**Background**

Sheet metal shops with thick turret CNC punch presses want to cut slots at any angle with one tool. They need an indexable die holder for station B, which turns its die under the turning punch. It comes with one die for a 14.6 x 30.5 mm obround hole.

**Goals**
- Turn endlessly; when left at zero, hold the die within ±0.1°.
- Carry the press's rated hit, 147 kN, in sheet up to 3 mm.
- Let the die's centre wander no more than 0.05 mm.
- Run two million hits before wearing faces are renewed, greased weekly.
- Change dies in the turret from its outer side, with 20 mm free above the die. The press has an M12 draw handle.
- Let sheets slide on from any side; everything round the die stays 2.5 mm below its face.
- Make up 2 mm of sharpening with shims.
- Weigh at most 5 kg, for lifting in by hand.
- Cost at most 450 euros to make, die included.

**Constraints**
- Dies: thick turret B, 47.625 mm across, 30.2 mm high, with a 6 mm side key. Slugs up to 34 mm across fall through.
- Die face: 68.2 mm above the turret.
- Room: between planes 62 mm either side of the axis, closing by 18° toward the turret's centre; 75 mm inward, 80 mm outward.
- Turret: open inside 102 mm diameter. Five M10 bolts rise on a 128 mm circle at 45, 135, 225, 270 (inward) and 315°; any two carry 13 mm sleeves, 4.5 mm proud.
- Index coupler, rising to 5 mm above the turret: dogs at 90 and 270° for 22 mm notches reaching in to 38.5 mm radius, 10 N m; a release finger at 240°, 45.5 mm radius, 25 N.
- Surroundings: shock, oil, steel slivers.
- Maker: a punch tooling shop building 300 a year in small batches. It has no budget for forming tools, and one fitter assembles.

---

## What a hit asks of the holder

The obround's edge is 2 x 15.9 + π x 14.6 = 78 mm long. In 3 mm stainless at about 600 MPa shear strength it needs 78 x 3 x 600 = 140 kN, so the full 147 kN is a daily load. It has to reach the turret through flat faces, without loading a screw.

The other loads are small: 10 N m from the coupler, 25 N from the finger, and rebound after each hit. Slivers and shock threaten the running faces more than speed does.

Height is fixed. A 30.2 mm die with its face at 68.2 puts its seat 38 mm above the turret. Bearing, seal and zero lock must all fit below or beside that seat.

## A turning body in a fixed flange

The flange bolts to the turret. A body turns in it on a spigot, and a drive ring under the spigot keeps the two together.

| Question | Chosen | Rejected, and why |
|---|---|---|
| Bearing | Plain bronze bush and thrust washer | Rolling bearings: each hit lands on narrow contacts, and a large thin bearing eats into the 450 euros |
| Body width | 110 mm | 124 mm, the full room: adds π/4 x (12.4² − 11²) x 3.7 cm x 7.85 = 0.75 kg, making over 5 kg, and leaves no room for a seal |
| Die access | Half the pocket comes off sideways | Closed pocket: the die must rise 27 mm past the rim, and 20 mm is free |
| Zero lock | Sprung wedge | Round pin: 0.03 mm play in its guide and again in its hole, with the die key's play, gives ±0.07° when new, and wear adds to it |

## Carrying 147 kN to the turret

The die bears on the seat between the 35 mm slug bore and its own foot chamfer, 45.6 mm across. That is 670 mm², so 147,000 / 670 = 220 MPa, well within toughened 42CrMo4.

The body's shoulder presses on a bronze washer, 110 x 96.1 x 2 mm, which runs on a raised hub on the flange. After grooves, lock notch and edge chamfers about 1,600 mm² is left: 147,000 / 1,600 = 92 MPa, against a yield of roughly 280 MPa for CuAl10.

The pocket has an undercut at its foot, 50 mm across and 3 mm high, so that shims lie flat. Each hit pulls on its root, which is therefore rounded to R1. Estimated stress there is 580 MPa against a pulsating limit near 850 MPa, still to be tested.

## Turning true and staying greased

The spigot is 95.96 mm in a 96 mm bush. The bush is pressed 0.08 mm tight into the flange and bored there, because pressing closes its bore. Rebound goes from the drive ring into the bush's lower end. End float is 0.03 mm, set by lapping the washer.

Grease enters by a nipple in the outward side. It has one outlet, into the washer's grooves, so it must cross the thrust face before it reaches the journal. A V-ring turns with the body, and its lip runs on the flange. It needs only a flat face and drags lightly, which suits a 10 N m drive.

## Changing a die under the upper turret

The outward half of the rim is a loose segment on a step level with the seat. Two M6 x 35 screws draw it against the die. At 10 N m each gives about 10 / (0.2 x 0.006) = 8 kN. The segment stops 1.5 mm short of the body at both ends, so the force reaches the die. An M12 hole takes the draw handle. The die then slides out sideways.

The die's key enters a 6.04 mm slot, which sets its angle. A cone leads sheets up from 110 to 72 mm across. The land there lies 3.2 mm below the die face.

## Holding zero, then letting go

A bolt in the body drops a wedge, 7° a side, into a slot across the flange's hub. Both flanks bear, and 0.5 mm of space below the wedge lets it sink as it wears. The slot lies above the bush, so the bush's bore stays unbroken; the spigot has a flat where the bolt's guide breaks through.

The finger lifts the bolt's thin lower blade by 4.5 mm, and the wedge then clears the hub by 2 mm. The spring's rate is about 1.8 N/mm: 5 mm of squeeze gives 9 N locked, and 9.5 mm gives 17 N lifted.

## Pieces a small tooling shop can make

With 300 a year and no forming tools, every piece but the spring starts as bar or tube. One alloy steel serves five pieces. Nitriding distorts little, so only working faces are ground.

| Piece | Material | Process | What it asks of the shape |
|---|---|---|---|
| Flange | 42CrMo4 | Turn, mill, drill, nitride, grind | Grease way in line with the nipple hole |
| Body | 42CrMo4 | Turn, mill, drill, nitride, grind | Pocket, seat, spigot and shoulder ground in one holding; threads stopped off |
| Clamp segment | 42CrMo4 | Turn a ring, drill, slit into two, nitride, hone | A 3 mm saw leaves both end gaps |
| Drive ring | 42CrMo4 | Turn from hollow bar, mill, nitride, grind | Round notch corners |
| Lock bolt | 42CrMo4 | Turn, mill, harden, grind | Radii at wedge and blade roots |
| Die | D2 | Turn, mill, harden, grind, wire-cut | Relief below a short cutting land |
| Bush | CuAl10 | Turn from tube, bore in place | Closed ring |
| Thrust washer | CuAl10 | Turn from tube, mill, lap | Plain back for lapping |
| Lock spring | Spring steel | Coil | Closed ends |

Bought: V-ring, two clamp screws, four M4 ring screws, two dowels, key pin, washer pin and grease nipple.

## Building it from the body down

1. Press the bush into the flange, bore it and fit the nipple. Press dowels and washer pin into the body; stretch on the V-ring.
2. Lap the washer to the measured float and lay it on its pin, grooves toward the flange.
3. Insert spring and lock bolt.
4. Grease the flange and slide it over the spigot, its slot onto the wedge.
5. Fit the drive ring with thread lock on its screws; check the float.
6. Press the key pin into the die. Seat the die, fit the segment and tighten both screws evenly.

## Check against the brief

| Target | Verdict |
|---|---|
| Endless turning | Met: the lifted wedge clears the hub by 2 mm |
| Drive torque, 10 N m | To be tested; estimated under 5 N m |
| Zero within ±0.1° | To be tested: play takes ±0.02° at the lock, ±0.02° at the journal and ±0.03° at the key; machining errors have the rest |
| 147 kN | Met for bearing pressure on seat and washer; fatigue at the undercut to be tested |
| Wander 0.05 mm | Not shown: 0.02 journal + 0.008 pocket = 0.028 mm with the body seated, as in a hit, at the drawn sizes. The other 0.022 mm must cover wear and grinding tolerances, which are still to be set. To be tested if it tips: about 0.045 mm at 0.03 mm of float, more if the float is lapped larger |
| Two million hits | To be tested |
| Die change under 20 mm, with the draw handle | Met: the die leaves sideways, and the segment has an M12 hole |
| Surroundings 2.5 mm below die face | Met: 3.2 mm |
| Sheets slide on from any side | Met, with 2 mm of shims too: the die's bevel starts 5.5 mm below a new die's face, so the shims lift its start to 0.3 mm under the land. A bevel of 4.5 mm would then show 0.7 mm of upright die side above the land, which stops a sheet's edge. The deeper bevel takes 0.8 mm off the die's face at each end of the slot |
| 2 mm of sharpening | Met: 3 of 5 mm cutting land remain, and the seat is flat to 48 mm |
| 5 kg | Met: under 4.6 kg |
| 450 euros | Not costed; served by plain bearings, one bar steel for five pieces, segments made in pairs and standard bought parts |
| B dies, 34 mm slugs | Met: pocket 47.64 mm, bore 35 mm |
| Die for a 14.6 x 30.5 mm hole | Missed: the die's opening is drawn at that size, but the punch sets the hole's. The opening must grow by the cutting clearance, for a sheet thickness the buyer has yet to name |
| Die face 68.2 mm | Met: seat 38 + die 30.2 = 68.2 mm |
| Room | Met for the flange, 72.5 mm inward, and the nipple, 78 mm outward. The seal is drawn 61.5 mm from the axis, 0.5 mm inside the side planes; its bent lip must be measured on a fitted ring |
| Bolts and sleeves | Met: all five holes have sleeve seats, 13 mm across and 5 mm deep for 4.5 mm of sleeve |
| Coupler dogs | Met: two 22 mm notches reach in to 38.5 mm radius, and the body starts 1.5 mm above the dogs |
| Finger, 25 N | Met for the spring, 17 N at full lift; to be tested for sticking, as shock can seat a 7° wedge hard |
| Shock, oil, slivers | To be tested; served by the V-ring, thread lock and captive dowels |

Trade-offs I accept, except the seal's track, which stays open:
- Sleeve seats leave 8 mm of M10 thread, and two of them come within 0.7 mm of the side flats.
- The nipple sits 6.5 mm above the turret and needs a slim grease coupler.
- The seal's lip overhangs the side flats and bolt holes. Only its inner 1 mm runs on an unbroken track. If slivers pass it in the test, a narrower seal is needed, whose lip ends within 58.5 mm of the axis, inside the side flats and bolt holes.
- The key pin's hole leaves a 3.6 mm web in the die.

design.py (build123d, millimetres) builds the pieces and their assembly, and ends with product, the parts list, where each made piece names the folder of its shop programs. Its other words: bodies: what moves as one, the first standing still; joins: how the copies of a body hold; joints: a tree, each at 0 in the pose drawn; after: joints that move first; holds_by: the pair that keeps a setting, or hand, or load; flexible: thin and springy; stops: copies that meet at the end of a range; springs: their two ends; order: each copy with the way it comes from, and how far; show: about six seconds of the product at work; stands: false if it is held, hung or bolted down; mounted: what a wall, door or bench holds; comes_out: pulls right out; part_of: the larger machine; carries: the load of its use; yearly: how many are made in a year; spec: the ratings, loads, sizes and flows of such a product.

FILE: design.py
"""Indexable die holder for a thick turret punch press, station B, with an obround die."""
from math import cos, radians, sin, tan

from build123d import *


# Die: thick turret station B
DIE_D, DIE_H = 47.625, 30.2
DIE_BEVEL_ANGLE, DIE_BEVEL_H, DIE_BEVEL_R = 50, 5.5, 2  # starts under the land even on 2 mm of shims
DIE_FACE_D = DIE_D - 2 * DIE_BEVEL_H / tan(radians(DIE_BEVEL_ANGLE))
OPENING_L, OPENING_W = 30.5, 14.6
DIE_LAND, DIE_RELIEF = 5, 1  # cutting land and relief a side
KEY_D, KEY_L = 6, 8
KEY_Z, KEY_HOLE_DEEP = 15, 4  # the key pin seats on its hole's floor, a light press in the hard steel

# Flange: its sides converge toward the turret's centre
FLANGE_D, FLANGE_T = 145, 13
SIDE_FLAT, SIDE_ANGLE, END_FLAT = 59, 9, 67.5
SOLE_D, SOLE_RISE = 132, 2.5
BOLT_CIRCLE, BOLT_ANGLES = 128, (45, 135, 225, 270, 315)
BOLT_D = 10  # thread
SLEEVE_SEAT_D, SLEEVE_SEAT_DEEP = 13, 5
RING_ROOM_D = 101
HUB_D, HUB_Z, LIP_BORE = 111, 16, 96.4  # raised thrust face under the seal, with a lip over the bush
NIPPLE_D, NIPPLE_L, NIPPLE_Z = 6, 5.5, 6.5
NIPPLE_TAP, NIPPLE_DRILL = 7.5, 9.5
GREASE_D, GREASE_DEEP = 3, 15  # grease way in line with the nipple
FEED_D, FEED_Y, FEED_DEEP = 2, 53, 9.5  # its only outlet, up to the thrust washer

# Drive ring
RING_D, RING_BORE, RING_T, RING_Z = 100, 67, 6, 0.5
DOG_ANGLE, DOG_W, DOG_FLOOR, DOG_R = 90, 22, 38.5, 5.5
NOTCH_W, NOTCH_FLOOR, NOTCH_R = 12.5, 44, 1.1  # round corners
RING_SCREW_CIRCLE, RING_SCREW_START, RING_SCREWS = 83, 40, 4
RING_SCREW_D, RING_SCREW_L, RING_SCREW_HOLE, RING_SINK_D = 4, 16, 4.5, 9.4
RING_SCREW_HEAD = 8.96
RING_SCREW_TAP, RING_SCREW_DRILL = 12, 14.5
DOWEL_CIRCLE, DOWEL_VENT, DOWEL_MOUTH = 80, 4.5, 6
DOWEL_D, DOWEL_L, DOWEL_Z, DOWEL_SLIP = 5, 16, 2, 5.03
DOWEL_DEEP, DOWEL_PILOT, DOWEL_DRILL, DOWEL_REAM = 11.5, 4.8, 14, 4.8
DOWEL_SLOT = 0.4  # one seat in the ring is so much longer, for the spacing of the dowels

# Bearing: the body's spigot runs in a bush in the flange, and its shoulder on a thrust washer
JOURNAL_D, JOURNAL_PLAY, END_FLOAT, BUSH_PRESS = 96, 0.04, 0.03, 0.08
WASHER_BORE, WASHER_T = 96.1, 2
GROOVE_R, GROOVE_W, GROOVE_DEEP, GROOVE_END = 51.7, 1.5, 0.8, 20  # grease groove; it ends so many degrees from the lock
SPOKE_L, SPOKE_PITCH = 4.6, 30  # blind cross grooves spread the grease over the face's width
PEG_D, PEG_L, PEG_FROM_LOCK, PEG_HOLE = 3, 10, 12, 3.2  # the spring pin that makes the washer turn with the body
PEG_DEEP = 8.5  # seated, it ends 0.5 short of the running face
SPIGOT_D = JOURNAL_D - JOURNAL_PLAY
SPIGOT_Z = RING_Z + RING_T
SHOULDER_Z = HUB_Z + WASHER_T
BUSH_D, BUSH_Z = RING_ROOM_D + BUSH_PRESS, SPIGOT_Z + END_FLOAT

# Body and clamp segment
BODY_D, LAND_D, CONE_Z, TOP_Z, SEAT_Z = 110, 72, 55, 65, 38
POCKET_D = 47.64  # takes a thick turret B die
UNDERCUT_D, UNDERCUT_W, UNDERCUT_R = 50, 3, 1  # lets shims lie flat on the seat; rounded, as every hit pulls on its root
MOUTH_W, MOUTH_ANGLE = 49.6, 30  # lead-in at the ends of the fixed rim
SLUG_D, RECESS_Z = 35, 12
SLOT_W, SLOT_END = 6.04, 31
SLOT_DEEP = 17
CLAMP_GAP, CLAMP_X, CLAMP_Z = 1.5, 33, 48.5  # the right screw mirrors the left
CLAMP_SCREW_D, CLAMP_SCREW_L, CLAMP_HOLE, CLAMP_BORE_D = 6, 35, 6.6, 11
CLAMP_HEAD_Y, CLAMP_TAP, CLAMP_DRILL = 23, 14, 17
HANDLE_D, HANDLE_Z, HANDLE_SINK_D = 12, 46.5, 14  # M12 for the handle that draws the segment out between the turrets
LAND_R = 4  # blend between the segment's land and cone

# V-ring VA-110
SEAL_W, SEAL_H, SEAL_PRESS = 6.5, 11.5, 0.2

# Zero lock
LOCK_R, LOCK_ANGLE, LOCK_D, LOCK_PLAY = 46, 240, 11, 0.03
LOCK_Z, SCALLOP_D = RING_Z, 11.2
BLADE_T, BLADE_PLAY = 2.8, 0.1  # the floor of the ring's notch keeps the blade from twisting
BLADE_IN = LOCK_R - NOTCH_FLOOR - BLADE_PLAY
BLADE_OUT = BLADE_T - BLADE_IN
LOCK_L, LOCK_BITE, LOCK_STROKE = 30, 2.5, 4.5
WEDGE_W, WEDGE_ANGLE, WEDGE_LEAD = 5, 7, 0.3  # lock seat: width at its floor, taper a side, lead-in
CHEEK_H, CHEEK_R = 6, 2.1  # the cuts that leave the wedge on the bolt
RELIEF_FLAT, RELIEF_Z = 47.4, 14  # a flat on the spigot keeps the guide's edges off the bush
SPRING_D, SPRING_WIRE, SPRING_FREE = 6.5, 0.7, 19.5
SPRING_HOLE_D, SPRING_HOLE_DEEP = 7.5, 10
SPRING_L = SPRING_HOLE_DEEP + LOCK_STROKE
LOCK_ROOF_Z = LOCK_Z + LOCK_L + LOCK_STROKE
WASHER_NOTCH_D = 11.8
VENT_X = 4.9  # a flat lets air and grease past the bolt

EDGE, BREAK, LEAD, ROOT_R = 0.5, 0.2, 1, 0.5  # edge break, the same at running faces, lead-in, inside corner
PIN_OVER = 0.01  # m6
PITCH = {4: 0.7, 6: 1, 10: 1.5, 12: 1.75}
TAP_DRILL = {4: 3.3, 6: 5, 10: 8.5, 12: 10.2}
ON_FLOOR = (Align.CENTER, Align.CENTER, Align.MIN)
OUTWARD = (Align.MIN, Align.CENTER)


def polar(radius, angle):
    return radius * cos(radians(angle)), radius * sin(radians(angle))


FLATS = [(SIDE_FLAT, -SIDE_ANGLE), (END_FLAT, 90), (SIDE_FLAT, 180 + SIDE_ANGLE)]
BOLTS_AT = [polar(BOLT_CIRCLE / 2, a) for a in BOLT_ANGLES]
RING_SCREWS_AT = [polar(RING_SCREW_CIRCLE / 2, RING_SCREW_START + i * 360 / RING_SCREWS) for i in range(RING_SCREWS)]
DOWELS_AT = [(DOWEL_CIRCLE / 2, 0), (-DOWEL_CIRCLE / 2, 0)]
LOCK_AT = polar(LOCK_R, LOCK_ANGLE)
PEG_AT = polar(GROOVE_R, LOCK_ANGLE + PEG_FROM_LOCK)
SPOKE_ANGLES = range(LOCK_ANGLE + SPOKE_PITCH, LOCK_ANGLE + 360, SPOKE_PITCH)
BLADE_FLATS = [(0, BLADE_OUT, HUB_Z - LOCK_BITE), (180, BLADE_IN, SPIGOT_Z + LEAD)]  # side, distance from the bolt's axis, top


def facing_back(x, y, z):
    """A place whose z axis points to the grease nipple's side."""
    return Location((x, y, z), (-90, 0, 0))


def facing_front(x, y, z):
    return Location((x, y, z), (90, 0, 0))


def facing_down(x, y, z):
    return Location((x, y, z), (180, 0, 0))


def blind_hole(d, deep, drill_d, drill_deep):
    """A tapped or reamed hole down from z = 0, with its pilot and the drill's point."""
    point = drill_d / 2 / tan(radians(59))
    with BuildPart(mode=Mode.PRIVATE) as hole:
        with BuildSketch(Plane.XZ):
            Polygon((0, 0), (0, -drill_deep - point), (drill_d / 2, -drill_deep), (drill_d / 2, -deep), (d / 2, -deep), (d / 2, 0), align=None)
        revolve()
    return hole.part


def rims(part, *circles):
    """The edges round the axis with these (diameter, height)."""
    return [e for e in part.edges().filter_by(GeomType.CIRCLE)
            if any(abs(e.radius - d / 2) + abs(e.arc_center.Z - z) < 0.001 for d, z in circles)]


def wedge_width(z):
    return WEDGE_W + 2 * (z - FLANGE_T) * tan(radians(WEDGE_ANGLE))


def make_flange():
    nipple_hole = blind_hole(NIPPLE_D, NIPPLE_TAP, TAP_DRILL[NIPPLE_D], NIPPLE_DRILL)
    grease_way = blind_hole(NIPPLE_D, NIPPLE_L, GREASE_D, GREASE_DEEP)
    with BuildPart() as flange:
        with BuildSketch(Plane.XZ):
            Polygon((RING_ROOM_D / 2, 0), (SOLE_D / 2, 0), (FLANGE_D / 2, SOLE_RISE), (FLANGE_D / 2, FLANGE_T), (HUB_D / 2, FLANGE_T),
                    (HUB_D / 2, HUB_Z), (LIP_BORE / 2, HUB_Z), (LIP_BORE / 2, FLANGE_T), (RING_ROOM_D / 2, FLANGE_T), align=None)
        revolve()
        chamfer(rims(flange, (RING_ROOM_D, 0)), LEAD)
        chamfer(rims(flange, (FLANGE_D, FLANGE_T), (HUB_D, HUB_Z)), EDGE)
        chamfer(rims(flange, (LIP_BORE, HUB_Z)), BREAK)
        fillet(rims(flange, (RING_ROOM_D, FLANGE_T), (HUB_D, FLANGE_T)), ROOT_R)
        for distance, angle in FLATS:
            with BuildSketch(Plane.XZ.rotated((0, 0, angle))):
                Polygon((distance, 0), (FLANGE_D, 0), (FLANGE_D, FLANGE_T), (distance - EDGE, FLANGE_T), (distance, FLANGE_T - EDGE), align=None)
            extrude(amount=FLANGE_D / 2, both=True, mode=Mode.SUBTRACT)
        # M10 for the turret's bolts, which come from below, two of them through locating sleeves
        with Locations(*[(x, y, FLANGE_T) for x, y in BOLTS_AT]):  # chamfered, as the seal's lip sweeps over them
            CounterSinkHole(BOLT_D / 2, BOLT_D / 2 + BREAK, counter_sink_angle=90)
        with Locations(*[facing_down(x, y, 0) for x, y in BOLTS_AT]):
            CounterSinkHole(SLEEVE_SEAT_D / 2, SLEEVE_SEAT_D / 2 + EDGE, SLEEVE_SEAT_DEEP, 90)
        with BuildSketch(Plane.YZ.rotated((0, 0, LOCK_ANGLE))):  # the lock's tapered seat, across the hub and above the bush
            with Locations((0, FLANGE_T)):
                Trapezoid(wedge_width(HUB_Z), HUB_Z - FLANGE_T, 90 + WEDGE_ANGLE, align=(Align.CENTER, Align.MIN))
            with Locations((0, HUB_Z)):
                Trapezoid(wedge_width(HUB_Z) + 2 * WEDGE_LEAD, LEAD, 135, align=(Align.CENTER, Align.MAX))
        extrude(amount=HUB_D, mode=Mode.SUBTRACT)
        with Locations(LOCK_AT):  # old grease drains from the seat
            Cylinder(SCALLOP_D / 2, FLANGE_T, align=ON_FLOOR, mode=Mode.SUBTRACT)
        with Locations(facing_back(0, END_FLAT, NIPPLE_Z)):
            add([nipple_hole, grease_way], mode=Mode.SUBTRACT)
        with Locations((0, FEED_Y, HUB_Z)):
            CounterSinkHole(FEED_D / 2, FEED_D / 2 + BREAK, FEED_DEEP, 90)
    return flange.part


def make_body():
    clamp_hole = blind_hole(CLAMP_SCREW_D, CLAMP_TAP, TAP_DRILL[CLAMP_SCREW_D], CLAMP_DRILL)
    screw_hole = blind_hole(RING_SCREW_D, RING_SCREW_TAP, TAP_DRILL[RING_SCREW_D], RING_SCREW_DRILL)
    dowel_hole = blind_hole(DOWEL_D, DOWEL_DEEP, DOWEL_PILOT, DOWEL_DRILL)
    with BuildPart(mode=Mode.PRIVATE) as slot:  # for the die's key pin, with lead-ins at its top and mouth
        with BuildSketch(Plane.XY.offset(TOP_Z - SLOT_DEEP)):
            SlotOverall(2 * SLOT_END, SLOT_W, rotation=90)
            with Locations((0, -POCKET_D / 2)):
                Trapezoid(SLOT_W + 4 * LEAD, 2 * LEAD, 135)
        extrude(amount=SLOT_DEEP)
        fillet(slot.edges().group_by(Axis.Z)[0], ROOT_R)
        with BuildSketch(Plane.XY.offset(TOP_Z)):
            SlotOverall(2 * (SLOT_END + EDGE), SLOT_W + 2 * EDGE, rotation=90)
        extrude(amount=-EDGE, taper=45)
    with BuildPart() as body:
        with BuildSketch(Plane.XZ):
            Polygon((SLUG_D / 2, RECESS_Z), (RING_BORE / 2, RECESS_Z), (RING_BORE / 2, SPIGOT_Z), (SPIGOT_D / 2, SPIGOT_Z),
                    (SPIGOT_D / 2, SHOULDER_Z), (BODY_D / 2, SHOULDER_Z), (BODY_D / 2, CONE_Z), (LAND_D / 2, TOP_Z),
                    (POCKET_D / 2, TOP_Z), (POCKET_D / 2, SEAT_Z), (SLUG_D / 2, SEAT_Z), align=None)
            with Locations((0, SEAT_Z)):
                RectangleRounded(UNDERCUT_D / 2, UNDERCUT_W, UNDERCUT_R, align=Align.MIN, mode=Mode.SUBTRACT)
        revolve()
        chamfer(rims(body, (SLUG_D, RECESS_Z), (POCKET_D, TOP_Z)), LEAD)
        chamfer(rims(body, (RING_BORE, SPIGOT_Z), (SPIGOT_D, SPIGOT_Z), (BODY_D, SHOULDER_Z)), EDGE)
        fillet(rims(body, (RING_BORE, RECESS_Z), (SPIGOT_D, SHOULDER_Z)), ROOT_R)
        with BuildSketch(Plane.YZ), Locations((0, SEAT_Z)):  # the step lets the die slide in from the side
            RectangleRounded(BODY_D, TOP_Z, ROOT_R, align=Align.MIN)
        extrude(amount=BODY_D, both=True, mode=Mode.SUBTRACT)
        with BuildSketch(Plane.XY.offset(SEAT_Z + UNDERCUT_W / 2)):
            Trapezoid(MOUTH_W, POCKET_D / 4, 90 + MOUTH_ANGLE, align=(Align.CENTER, Align.MAX))
        extrude(amount=TOP_Z, mode=Mode.SUBTRACT)
        add(slot.part, mode=Mode.SUBTRACT)
        with Locations(facing_back(CLAMP_X, 0, CLAMP_Z), facing_back(-CLAMP_X, 0, CLAMP_Z)):
            add(clamp_hole, mode=Mode.SUBTRACT)
        with Locations(*[facing_down(x, y, SPIGOT_Z) for x, y in RING_SCREWS_AT]):
            add(screw_hole, mode=Mode.SUBTRACT)
        with Locations(*[facing_down(x, y, SPIGOT_Z) for x, y in DOWELS_AT]):
            add(dowel_hole, mode=Mode.SUBTRACT)
            CounterSinkHole(DOWEL_PILOT / 2, DOWEL_MOUTH / 2, DOWEL_DEEP, 90)
        with Locations(facing_down(*PEG_AT, SHOULDER_Z)):
            CounterSinkHole(PEG_D / 2, PEG_D / 2 + BREAK, PEG_DEEP, 90)
        with Locations(LOCK_AT):
            Cylinder(LOCK_D / 2, LOCK_ROOF_Z, align=ON_FLOOR, mode=Mode.SUBTRACT)
        with BuildSketch(), PolarLocations(RELIEF_FLAT, 1, LOCK_ANGLE):
            Rectangle(LOCK_D, 2 * LOCK_D, align=OUTWARD)
        extrude(amount=RELIEF_Z, mode=Mode.SUBTRACT)
    return body.part


def make_clamp_segment():
    with BuildPart() as segment:
        with BuildSketch(Plane.XZ):
            Polygon((DIE_D / 2, SEAT_Z), (BODY_D / 2, SEAT_Z), (BODY_D / 2, CONE_Z), (LAND_D / 2, TOP_Z), (DIE_D / 2, TOP_Z), align=None)
        revolve()
        chamfer(rims(segment, (DIE_D, TOP_Z)), LEAD)
        fillet(rims(segment, (LAND_D, TOP_Z)), LAND_R)
        split(bisect_by=Plane.ZX.offset(CLAMP_GAP))
        with Locations(facing_back(CLAMP_X, BODY_D / 2, CLAMP_Z), facing_back(-CLAMP_X, BODY_D / 2, CLAMP_Z)):
            CounterBoreHole(CLAMP_HOLE / 2, CLAMP_BORE_D / 2, BODY_D / 2 - CLAMP_HEAD_Y)
        with Locations(facing_back(0, BODY_D / 2, HANDLE_Z)):
            CounterSinkHole(HANDLE_D / 2, HANDLE_SINK_D / 2, counter_sink_angle=90)
    return segment.part


def make_die():
    with BuildPart() as die:
        with BuildSketch(Plane.XZ):
            Polygon((0, 0), (DIE_D / 2, 0), (DIE_D / 2, DIE_H - DIE_BEVEL_H), (DIE_FACE_D / 2, DIE_H), (0, DIE_H), align=None)
        revolve()
        fillet(rims(die, (DIE_FACE_D, DIE_H)), DIE_BEVEL_R)
        chamfer(rims(die, (DIE_D, 0)), LEAD)
        with BuildSketch():
            SlotOverall(OPENING_L, OPENING_W, rotation=90)
        extrude(amount=DIE_H, mode=Mode.SUBTRACT)
        with BuildSketch():
            SlotOverall(OPENING_L + 2 * DIE_RELIEF, OPENING_W + 2 * DIE_RELIEF, rotation=90)
        extrude(amount=DIE_H - DIE_LAND, mode=Mode.SUBTRACT)
        fillet(die.faces().filter_by(Plane.XY).sort_by(Axis.Z)[1].outer_wire().edges(), ROOT_R)
        with Locations(facing_front(0, -DIE_D / 2, KEY_Z)):
            CounterSinkHole(KEY_D / 2, KEY_D / 2 + EDGE, KEY_HOLE_DEEP, 90)
        fillet(die.faces().filter_by(Plane.XZ).edges(), ROOT_R)
    return die.part


def make_drive_ring():
    with BuildPart() as ring:
        with BuildSketch():
            Circle(RING_D / 2)
            Circle(RING_BORE / 2, mode=Mode.SUBTRACT)
            with PolarLocations(DOG_FLOOR, 2, DOG_ANGLE):  # for the two dogs of the machine's index drive
                RectangleRounded(DOG_W, DOG_W, DOG_R, align=OUTWARD, mode=Mode.SUBTRACT)
            with PolarLocations(NOTCH_FLOOR, 1, LOCK_ANGLE):  # for the lock bolt's blade
                RectangleRounded(NOTCH_W, NOTCH_W, NOTCH_R, align=OUTWARD, mode=Mode.SUBTRACT)
        extrude(amount=RING_T)
        chamfer(ring.edges().group_by(Axis.Z)[0], EDGE)
        chamfer(ring.edges().group_by(Axis.Z)[-1], BREAK)  # the top runs under the end of the bush
        with Locations(*[facing_down(x, y, 0) for x, y in RING_SCREWS_AT]):
            CounterSinkHole(RING_SCREW_HOLE / 2, RING_SINK_D / 2, counter_sink_angle=90)
        with Locations(*[facing_down(x, y, 0) for x, y in DOWELS_AT]):
            CounterSinkHole(DOWEL_VENT / 2, DOWEL_MOUTH / 2, counter_sink_angle=90)
        with Locations(*[(x, y, RING_T) for x, y in DOWELS_AT]):  # reamed short of the mouth, so that the dowels cannot shake out
            CounterSinkHole(DOWEL_SLIP / 2, DOWEL_MOUTH / 2, DOWEL_REAM, 90)
        with BuildSketch(Plane.XY.offset(RING_T)), Locations(DOWELS_AT[0]):
            SlotCenterToCenter(DOWEL_SLOT, DOWEL_SLIP)
        extrude(amount=-DOWEL_REAM, mode=Mode.SUBTRACT)
    return ring.part


def make_bearing_bush():
    """A closed ring, pressed up against the flange's lip and bored there."""
    with BuildPart() as bush:
        with BuildSketch(Plane.XY.offset(BUSH_Z)):
            Circle(BUSH_D / 2)
            Circle(JOURNAL_D / 2, mode=Mode.SUBTRACT)
        extrude(amount=FLANGE_T - BUSH_Z)
        chamfer(rims(bush, (BUSH_D, FLANGE_T)), EDGE)
        chamfer(rims(bush, (JOURNAL_D, FLANGE_T), (JOURNAL_D, BUSH_Z)), BREAK)
    return bush.part


def make_thrust_washer():
    """Lapped to the thickness that gives the end float; its grooved face runs on the flange's hub."""
    with BuildPart() as washer:
        with BuildSketch():
            Circle(BODY_D / 2)
            Circle(WASHER_BORE / 2, mode=Mode.SUBTRACT)
        extrude(amount=WASHER_T)
        chamfer(rims(washer, (WASHER_BORE, WASHER_T)), EDGE)
        with BuildSketch():
            with BuildLine(mode=Mode.PRIVATE):
                arc = CenterArc((0, 0), GROOVE_R, LOCK_ANGLE + GROOVE_END, 360 - 2 * GROOVE_END)
            SlotArc(arc, GROOVE_W)
            with Locations(*[Location(polar(GROOVE_R, a), a) for a in SPOKE_ANGLES]):
                SlotOverall(SPOKE_L, GROOVE_W)
        extrude(amount=GROOVE_DEEP, mode=Mode.SUBTRACT)
        with Locations(LOCK_AT):  # the lock bolt passes through
            Hole(WASHER_NOTCH_D / 2)
        with Locations(PEG_AT):
            Hole(PEG_HOLE / 2)
    return washer.part


def make_lock_bolt():
    with BuildPart(mode=Mode.PRIVATE) as cheeks:
        with BuildSketch(Plane.YZ.offset(BLADE_OUT)), Locations(Location((WEDGE_W / 2, FLANGE_T - LOCK_Z), -WEDGE_ANGLE)):
            RectangleRounded(LOCK_D, 2 * CHEEK_H, CHEEK_R, align=OUTWARD)
        extrude(amount=LOCK_D)
        fillet(cheeks.edges().group_by(Axis.X)[0], ROOT_R)
        mirror(about=Plane.XZ)
    with BuildPart() as bolt:
        Cylinder((LOCK_D - LOCK_PLAY) / 2, LOCK_L, align=ON_FLOOR)
        chamfer(bolt.edges().filter_by(GeomType.CIRCLE), EDGE)
        # the outer flat clears the bush; the inner one's shoulder stays off the drive ring, so that the wedge seats
        for angle, distance, top in BLADE_FLATS:
            with BuildSketch(Plane.XZ.rotated((0, 0, angle))), Locations((distance, top - LOCK_Z)):
                RectangleRounded(LOCK_D, LOCK_L, ROOT_R, align=(Align.MIN, Align.MAX))
            extrude(amount=LOCK_D, both=True, mode=Mode.SUBTRACT)
        add(cheeks.part, mode=Mode.SUBTRACT)
        with Locations((0, 0, LOCK_L)):
            Hole(SPRING_HOLE_D / 2, SPRING_HOLE_DEEP)
        fillet(rims(bolt, (SPRING_HOLE_D, LOCK_L - SPRING_HOLE_DEEP)), ROOT_R)
        split(bisect_by=Plane.YZ.offset(VENT_X), keep=Keep.BOTTOM)
    return bolt.part


def make_lock_spring():
    with BuildPart() as spring:
        Cylinder(SPRING_D / 2, SPRING_L, align=ON_FLOOR)
        Hole(SPRING_D / 2 - SPRING_WIRE)
    return spring.part


def make_v_ring():
    """Form A, as fitted: stretched onto the body, its lip bent against the flange."""
    r, hinge = BODY_D / 2, 5.5
    with BuildPart() as seal:
        with BuildSketch(Plane.XZ):
            Polygon((r - SEAL_PRESS, hinge), (r + 2.5, -SEAL_PRESS), (r + SEAL_W, -SEAL_PRESS), (r + SEAL_W, 0.7), (r + 2.5, hinge),
                    (r + SEAL_W, hinge + 1), (r + SEAL_W, SEAL_H), (r - SEAL_PRESS, SEAL_H), align=None)
        revolve()
    return seal.part


def make_clamp_screw():
    """ISO 4762."""
    head_d, head_h, key = 10, 6, 5
    with BuildPart() as screw:
        Cylinder(head_d / 2, head_h, align=ON_FLOOR)
        Cylinder(CLAMP_SCREW_D / 2, CLAMP_SCREW_L, rotation=(180, 0, 0), align=ON_FLOOR)
        chamfer(rims(screw, (head_d, head_h), (CLAMP_SCREW_D, -CLAMP_SCREW_L)), 0.6)
        with BuildSketch(Plane.XY.offset(head_h)):
            RegularPolygon(key / 2, 6, major_radius=False)
        extrude(amount=-0.55 * head_h, mode=Mode.SUBTRACT)
    return screw.part


def make_ring_screw():
    """ISO 10642."""
    r, head = RING_SCREW_D / 2, RING_SCREW_HEAD / 2
    with BuildPart() as screw:
        with BuildSketch(Plane.XZ):
            Polygon((0, 0), (0, -RING_SCREW_L), (r, -RING_SCREW_L), (r, r - head), (head, 0), align=None)
        revolve()
        chamfer(rims(screw, (RING_SCREW_D, -RING_SCREW_L)), 0.4)
        with BuildSketch():
            RegularPolygon(2.5 / 2, 6, major_radius=False)
        extrude(amount=-1.8, mode=Mode.SUBTRACT)
    return screw.part


def make_pin(d, length):
    """ISO 8734; its m6 is the interference in a hole of the nominal size."""
    with BuildPart() as pin:
        Cylinder((d + PIN_OVER) / 2, length, align=ON_FLOOR)
        chamfer(pin.edges().filter_by(GeomType.CIRCLE), d / 10)
    return pin.part


def make_washer_pin():
    """ISO 8752, as fitted."""
    wall, slot = 0.6, 0.36
    with BuildPart() as pin:
        Cylinder(PEG_D / 2, PEG_L, align=ON_FLOOR)
        chamfer(pin.edges().filter_by(GeomType.CIRCLE), wall / 2)
        Hole(PEG_D / 2 - wall)
        Box(slot, PEG_D, PEG_L, align=(Align.CENTER, Align.MAX, Align.MIN), mode=Mode.SUBTRACT)
    return pin.part


def make_grease_nipple():
    """DIN 71412 A."""
    with BuildPart() as nipple:
        Cylinder(NIPPLE_D / 2, NIPPLE_L, rotation=(180, 0, 0), align=ON_FLOOR)
        chamfer(nipple.edges().group_by(Axis.Z)[0], 0.6)
        with BuildSketch():
            RegularPolygon(3.5, 6, major_radius=False, rotation=30)
        extrude(amount=3)
        with BuildSketch(Plane.XZ):
            Polygon((0, 3), (3, 3), (2.45, 4.4), (2.45, 5.8), (3.25, 6.8), (3.25, 7.9), (1.6, 10.5), (0, 10.5), align=None)
        revolve()
        with Locations((0, 0, 10.5)):
            Cylinder(1, 1, mode=Mode.SUBTRACT)
        with Locations((0, 0, 9.6)):
            Sphere(0.9)  # the ball that closes it
        with Locations((0, 0, -NIPPLE_L)):
            Cylinder(1.25, NIPPLE_L + 3, align=ON_FLOOR, mode=Mode.SUBTRACT)
    return nipple.part


if __name__ == "__main__":
    clamp_screw, ring_screw, dowel = make_clamp_screw(), make_ring_screw(), make_pin(DOWEL_D, DOWEL_L)
    ring_screw_z = RING_Z + (RING_SINK_D - RING_SCREW_HEAD) / 2
    assembly = Compound(children=[
        Location() * make_flange(),  # Flange-1
        facing_back(0, END_FLAT, NIPPLE_Z) * make_grease_nipple(),  # Grease nipple-1
        Location() * make_body(),  # Body-1
        Location() * make_bearing_bush(),  # Bearing bush-1
        Location((0, 0, HUB_Z)) * make_thrust_washer(),  # Thrust washer-1
        facing_down(*PEG_AT, SHOULDER_Z + PEG_DEEP) * make_washer_pin(),  # Washer pin-1
        Location((0, 0, FLANGE_T)) * make_v_ring(),  # V-ring-1
        Location((*LOCK_AT, LOCK_Z), (0, 0, LOCK_ANGLE)) * make_lock_bolt(),  # Lock bolt-1
        Location((*LOCK_AT, LOCK_ROOF_Z - SPRING_L)) * make_lock_spring(),  # Lock spring-1
        Location((0, 0, RING_Z)) * make_drive_ring(),  # Drive ring-1
        *[Location((x, y, DOWEL_Z)) * dowel for x, y in DOWELS_AT],  # Dowel
        *[facing_down(x, y, ring_screw_z) * ring_screw for x, y in RING_SCREWS_AT],  # Ring screw
        Location((0, 0, SEAT_Z)) * make_die(),  # Die-1
        facing_front(0, KEY_HOLE_DEEP - DIE_D / 2, SEAT_Z + KEY_Z) * make_pin(KEY_D, KEY_L),  # Key pin-1
        Location() * make_clamp_segment(),  # Clamp segment-1
        *[facing_back(x, CLAMP_HEAD_Y, CLAMP_Z) * clamp_screw for x in (CLAMP_X, -CLAMP_X)],  # Clamp screw
    ])

UP, DOWN, BACK, FRONT = [0, 0, 1], [0, 0, -1], [0, 1, 0], [0, -1, 0]
DOWELS = ["Dowel-1", "Dowel-2"]
SCREWS = [f"Ring screw-{i + 1}" for i in range(RING_SCREWS)]
CLAMP_OFF = BODY_D / 2  # the segment is off its step
SCREW_OUT = 360 * CLAMP_OFF / PITCH[CLAMP_SCREW_D]
DIE_LIFT = 35
PUNCH_FORCE = 147000

product = {
    "name": "Indexable thick turret die holder, station B",
    "yearly": 300,
    "pieces": {
        "Flange": {"folder": "flange", "material": "alloy steel 42CrMo4", "finish": "ground steel"},
        "Body": {"folder": "body", "material": "alloy steel 42CrMo4", "finish": "steel"},
        "Clamp segment": {"folder": "clamp_segment", "material": "alloy steel 42CrMo4", "finish": "#62666b steel"},
        "Die": {"folder": "die", "material": "tool steel D2", "finish": "ground steel"},
        "Drive ring": {"folder": "drive_ring", "material": "alloy steel 42CrMo4", "finish": "ground steel"},
        "Bearing bush": {"folder": "bearing_bush", "material": "bronze CuAl10", "finish": "bronze"},
        "Thrust washer": {"folder": "thrust_washer", "material": "bronze CuAl10", "finish": "bronze"},
        "Lock bolt": {"folder": "lock_bolt", "material": "alloy steel 42CrMo4", "finish": "ground steel"},
        "Lock spring": {"folder": "lock_spring", "material": "spring steel", "finish": "steel"},
        "V-ring": {"bought": "V-ring seal VA-110, NBR, free bore 99", "material": "rubber NBR", "finish": "black rubber", "grams": 19},
        "Clamp screw": {"bought": f"ISO4762 M{CLAMP_SCREW_D}x{CLAMP_SCREW_L}", "finish": "blackened steel"},
        "Ring screw": {"bought": f"ISO10642 M{RING_SCREW_D}x{RING_SCREW_L}", "finish": "blackened steel"},
        "Dowel": {"bought": "hardened dowel pin 5 m6 x 16, steel, ISO 8734", "material": "hardened steel, 60 HRC", "finish": "ground steel", "grams": 2.5},
        "Key pin": {"bought": "hardened dowel pin 6 m6 x 8, steel, ISO 8734", "material": "hardened steel, 60 HRC", "finish": "ground steel", "grams": 1.8},
        "Washer pin": {"bought": "slotted spring pin ISO 8752 3 x 10, heavy duty, 6.32 kN", "material": "spring steel", "finish": "oiled spring steel",
                       "grams": 0.3, "flexible": True},
        "Grease nipple": {"bought": "grease nipple M6, DIN 71412 A, straight", "material": "zinc steel", "finish": "zinc steel", "grams": 3.1,
                          "threads": [{"male": True, "d": NIPPLE_D, "pitch": PITCH[NIPPLE_D], "from": [0, 0, -NIPPLE_L], "to": [0, 0, 0]}]},
    },
    "bodies": {
        "flange": ["Flange-1", "Bearing bush-1", "Grease nipple-1"],
        "rotor": ["Body-1", "Thrust washer-1", "Washer pin-1", "V-ring-1", "Drive ring-1", "Lock spring-1", *DOWELS, *SCREWS],
        "lock bolt": ["Lock bolt-1"],
        "die": ["Die-1", "Key pin-1"],
        "segment": ["Clamp segment-1"],
        "right screw": ["Clamp screw-1"],
        "left screw": ["Clamp screw-2"],
    },
    "joins": [["Bearing bush-1", "Flange-1", "press"], ["Washer pin-1", "Body-1", "press"],
              ["V-ring-1", "Body-1", "press"],  # stretched on by a tenth of its bore
              ["Key pin-1", "Die-1", "press"], *[[dowel, "Body-1", "press"] for dowel in DOWELS],
              *[[screw, "Body-1", "glue"] for screw in SCREWS]],  # removable thread lock
    "joints": [
        # the machine's coupler lifts the lock bolt; its servo turns the rotor and holds the angle
        {"name": "index", "type": "hinge", "on": "flange", "moves": "rotor", "at": [0, 0, (BUSH_Z + FLANGE_T) / 2], "axis": UP, "after": {"lock": LOCK_STROKE}},
        {"name": "lock", "type": "slide", "on": "rotor", "moves": "lock bolt", "at": [*LOCK_AT, SHOULDER_Z], "axis": UP, "range": [0, LOCK_STROKE]},
        # after twelve turns the screws are off their threads and are only drawn along with the segment
        *[{"name": screw, "type": "screw", "on": "rotor", "moves": screw, "at": [x, 0, CLAMP_Z], "axis": BACK,
           "pitch": PITCH[CLAMP_SCREW_D], "range": [0, SCREW_OUT], "comes_out": True} for screw, x in (("right screw", CLAMP_X), ("left screw", -CLAMP_X))],
        {"name": "clamp", "type": "slide", "on": "rotor", "moves": "segment", "at": [0, CLAMP_HEAD_Y, CLAMP_Z], "axis": BACK, "range": [0, CLAMP_OFF],
         "after": {"right screw": SCREW_OUT, "left screw": SCREW_OUT}, "comes_out": True, "holds_by": ["Clamp screw-1", "Clamp segment-1"]},
        # with the segment off, half the die's side lies bare and a hand lifts it; it also slides out sideways
        {"name": "die", "type": "slide", "on": "rotor", "moves": "die", "at": [0, 0, SEAT_Z], "axis": UP, "range": [0, DIE_LIFT],
         "comes_out": True, "holds_by": "hand", "after": {"right screw": SCREW_OUT, "left screw": SCREW_OUT, "clamp": CLAMP_OFF}},
    ],
    "stops": [{"joint": "lock", "at": 0, "between": ["Lock bolt-1", "Flange-1"]},
              {"joint": "lock", "at": LOCK_STROKE, "between": ["Lock bolt-1", "Body-1"]},
              {"joint": "clamp", "at": 0, "between": ["Clamp segment-1", "Die-1"]},
              {"joint": "die", "at": 0, "between": ["Die-1", "Body-1"]}],
    "springs": [{"copy": "Lock spring-1", "from": ["lock bolt", [*LOCK_AT, LOCK_ROOF_Z - SPRING_L]], "to": ["rotor", [*LOCK_AT, LOCK_ROOF_Z]]}],
    "order": [
        {"put": ["Body-1"]},
        {"put": [*DOWELS, "Washer pin-1"], "from": DOWN, "travel": 25},
        {"put": ["V-ring-1"], "from": DOWN, "travel": 30},
        {"put": ["Thrust washer-1"], "from": DOWN, "travel": 20},
        {"put": ["Lock spring-1"], "from": DOWN, "travel": 40},
        {"put": ["Lock bolt-1"], "from": DOWN, "travel": 35},
        {"group": "flange", "steps": [{"put": ["Flange-1"]}, {"put": ["Bearing bush-1"], "from": DOWN, "travel": 20},
                                      {"put": ["Grease nipple-1"], "from": BACK, "travel": 15}]},
        {"put": ["@flange"], "from": DOWN, "travel": 25},
        {"put": ["Drive ring-1"], "from": DOWN, "travel": 15},
        {"put": SCREWS, "from": DOWN, "travel": 25},
        {"group": "die", "steps": [{"put": ["Die-1"]}, {"put": ["Key pin-1"], "from": FRONT, "travel": 15}]},
        {"put": ["@die"], "from": UP, "travel": 35},
        {"put": ["Clamp segment-1"], "from": BACK, "travel": 60},
        {"put": ["Clamp screw-1", "Clamp screw-2"], "from": BACK, "travel": 70},
    ],
    "show": [
        {"move": {"lock": LOCK_STROKE}, "seconds": 0.3},
        {"move": {"index": 90}, "seconds": 0.8},
        {"move": {"index": 360}, "seconds": 1.6},
        {"move": {"lock": 0}, "seconds": 0.3},
        {"move": {"right screw": SCREW_OUT, "left screw": SCREW_OUT}, "seconds": 0.6},
        {"move": {"clamp": CLAMP_OFF}, "seconds": 0.5},
        {"move": {"die": DIE_LIFT}, "seconds": 0.5},
        {"move": {"die": 0}, "seconds": 0.5},
        {"move": {"clamp": 0}, "seconds": 0.5},
        {"move": {"right screw": 0, "left screw": 0}, "seconds": 0.6},
    ],
    "carries": [{"on": ["Die-1"], "newtons": PUNCH_FORCE}],
    "stands": False,
    "mounted": ["Flange-1"],
    "part_of": "CNC turret punch press",
    "spec": {"mates": [["Die-1", "turret die B"], ["Body-1", "turret die B holder"], ["Flange-1", "M10"]],
             "loads": [{"on": "Die-1", "newtons": PUNCH_FORCE, "way": DOWN}],
             "size": [130, 150, 68], "grams": 4530},
}
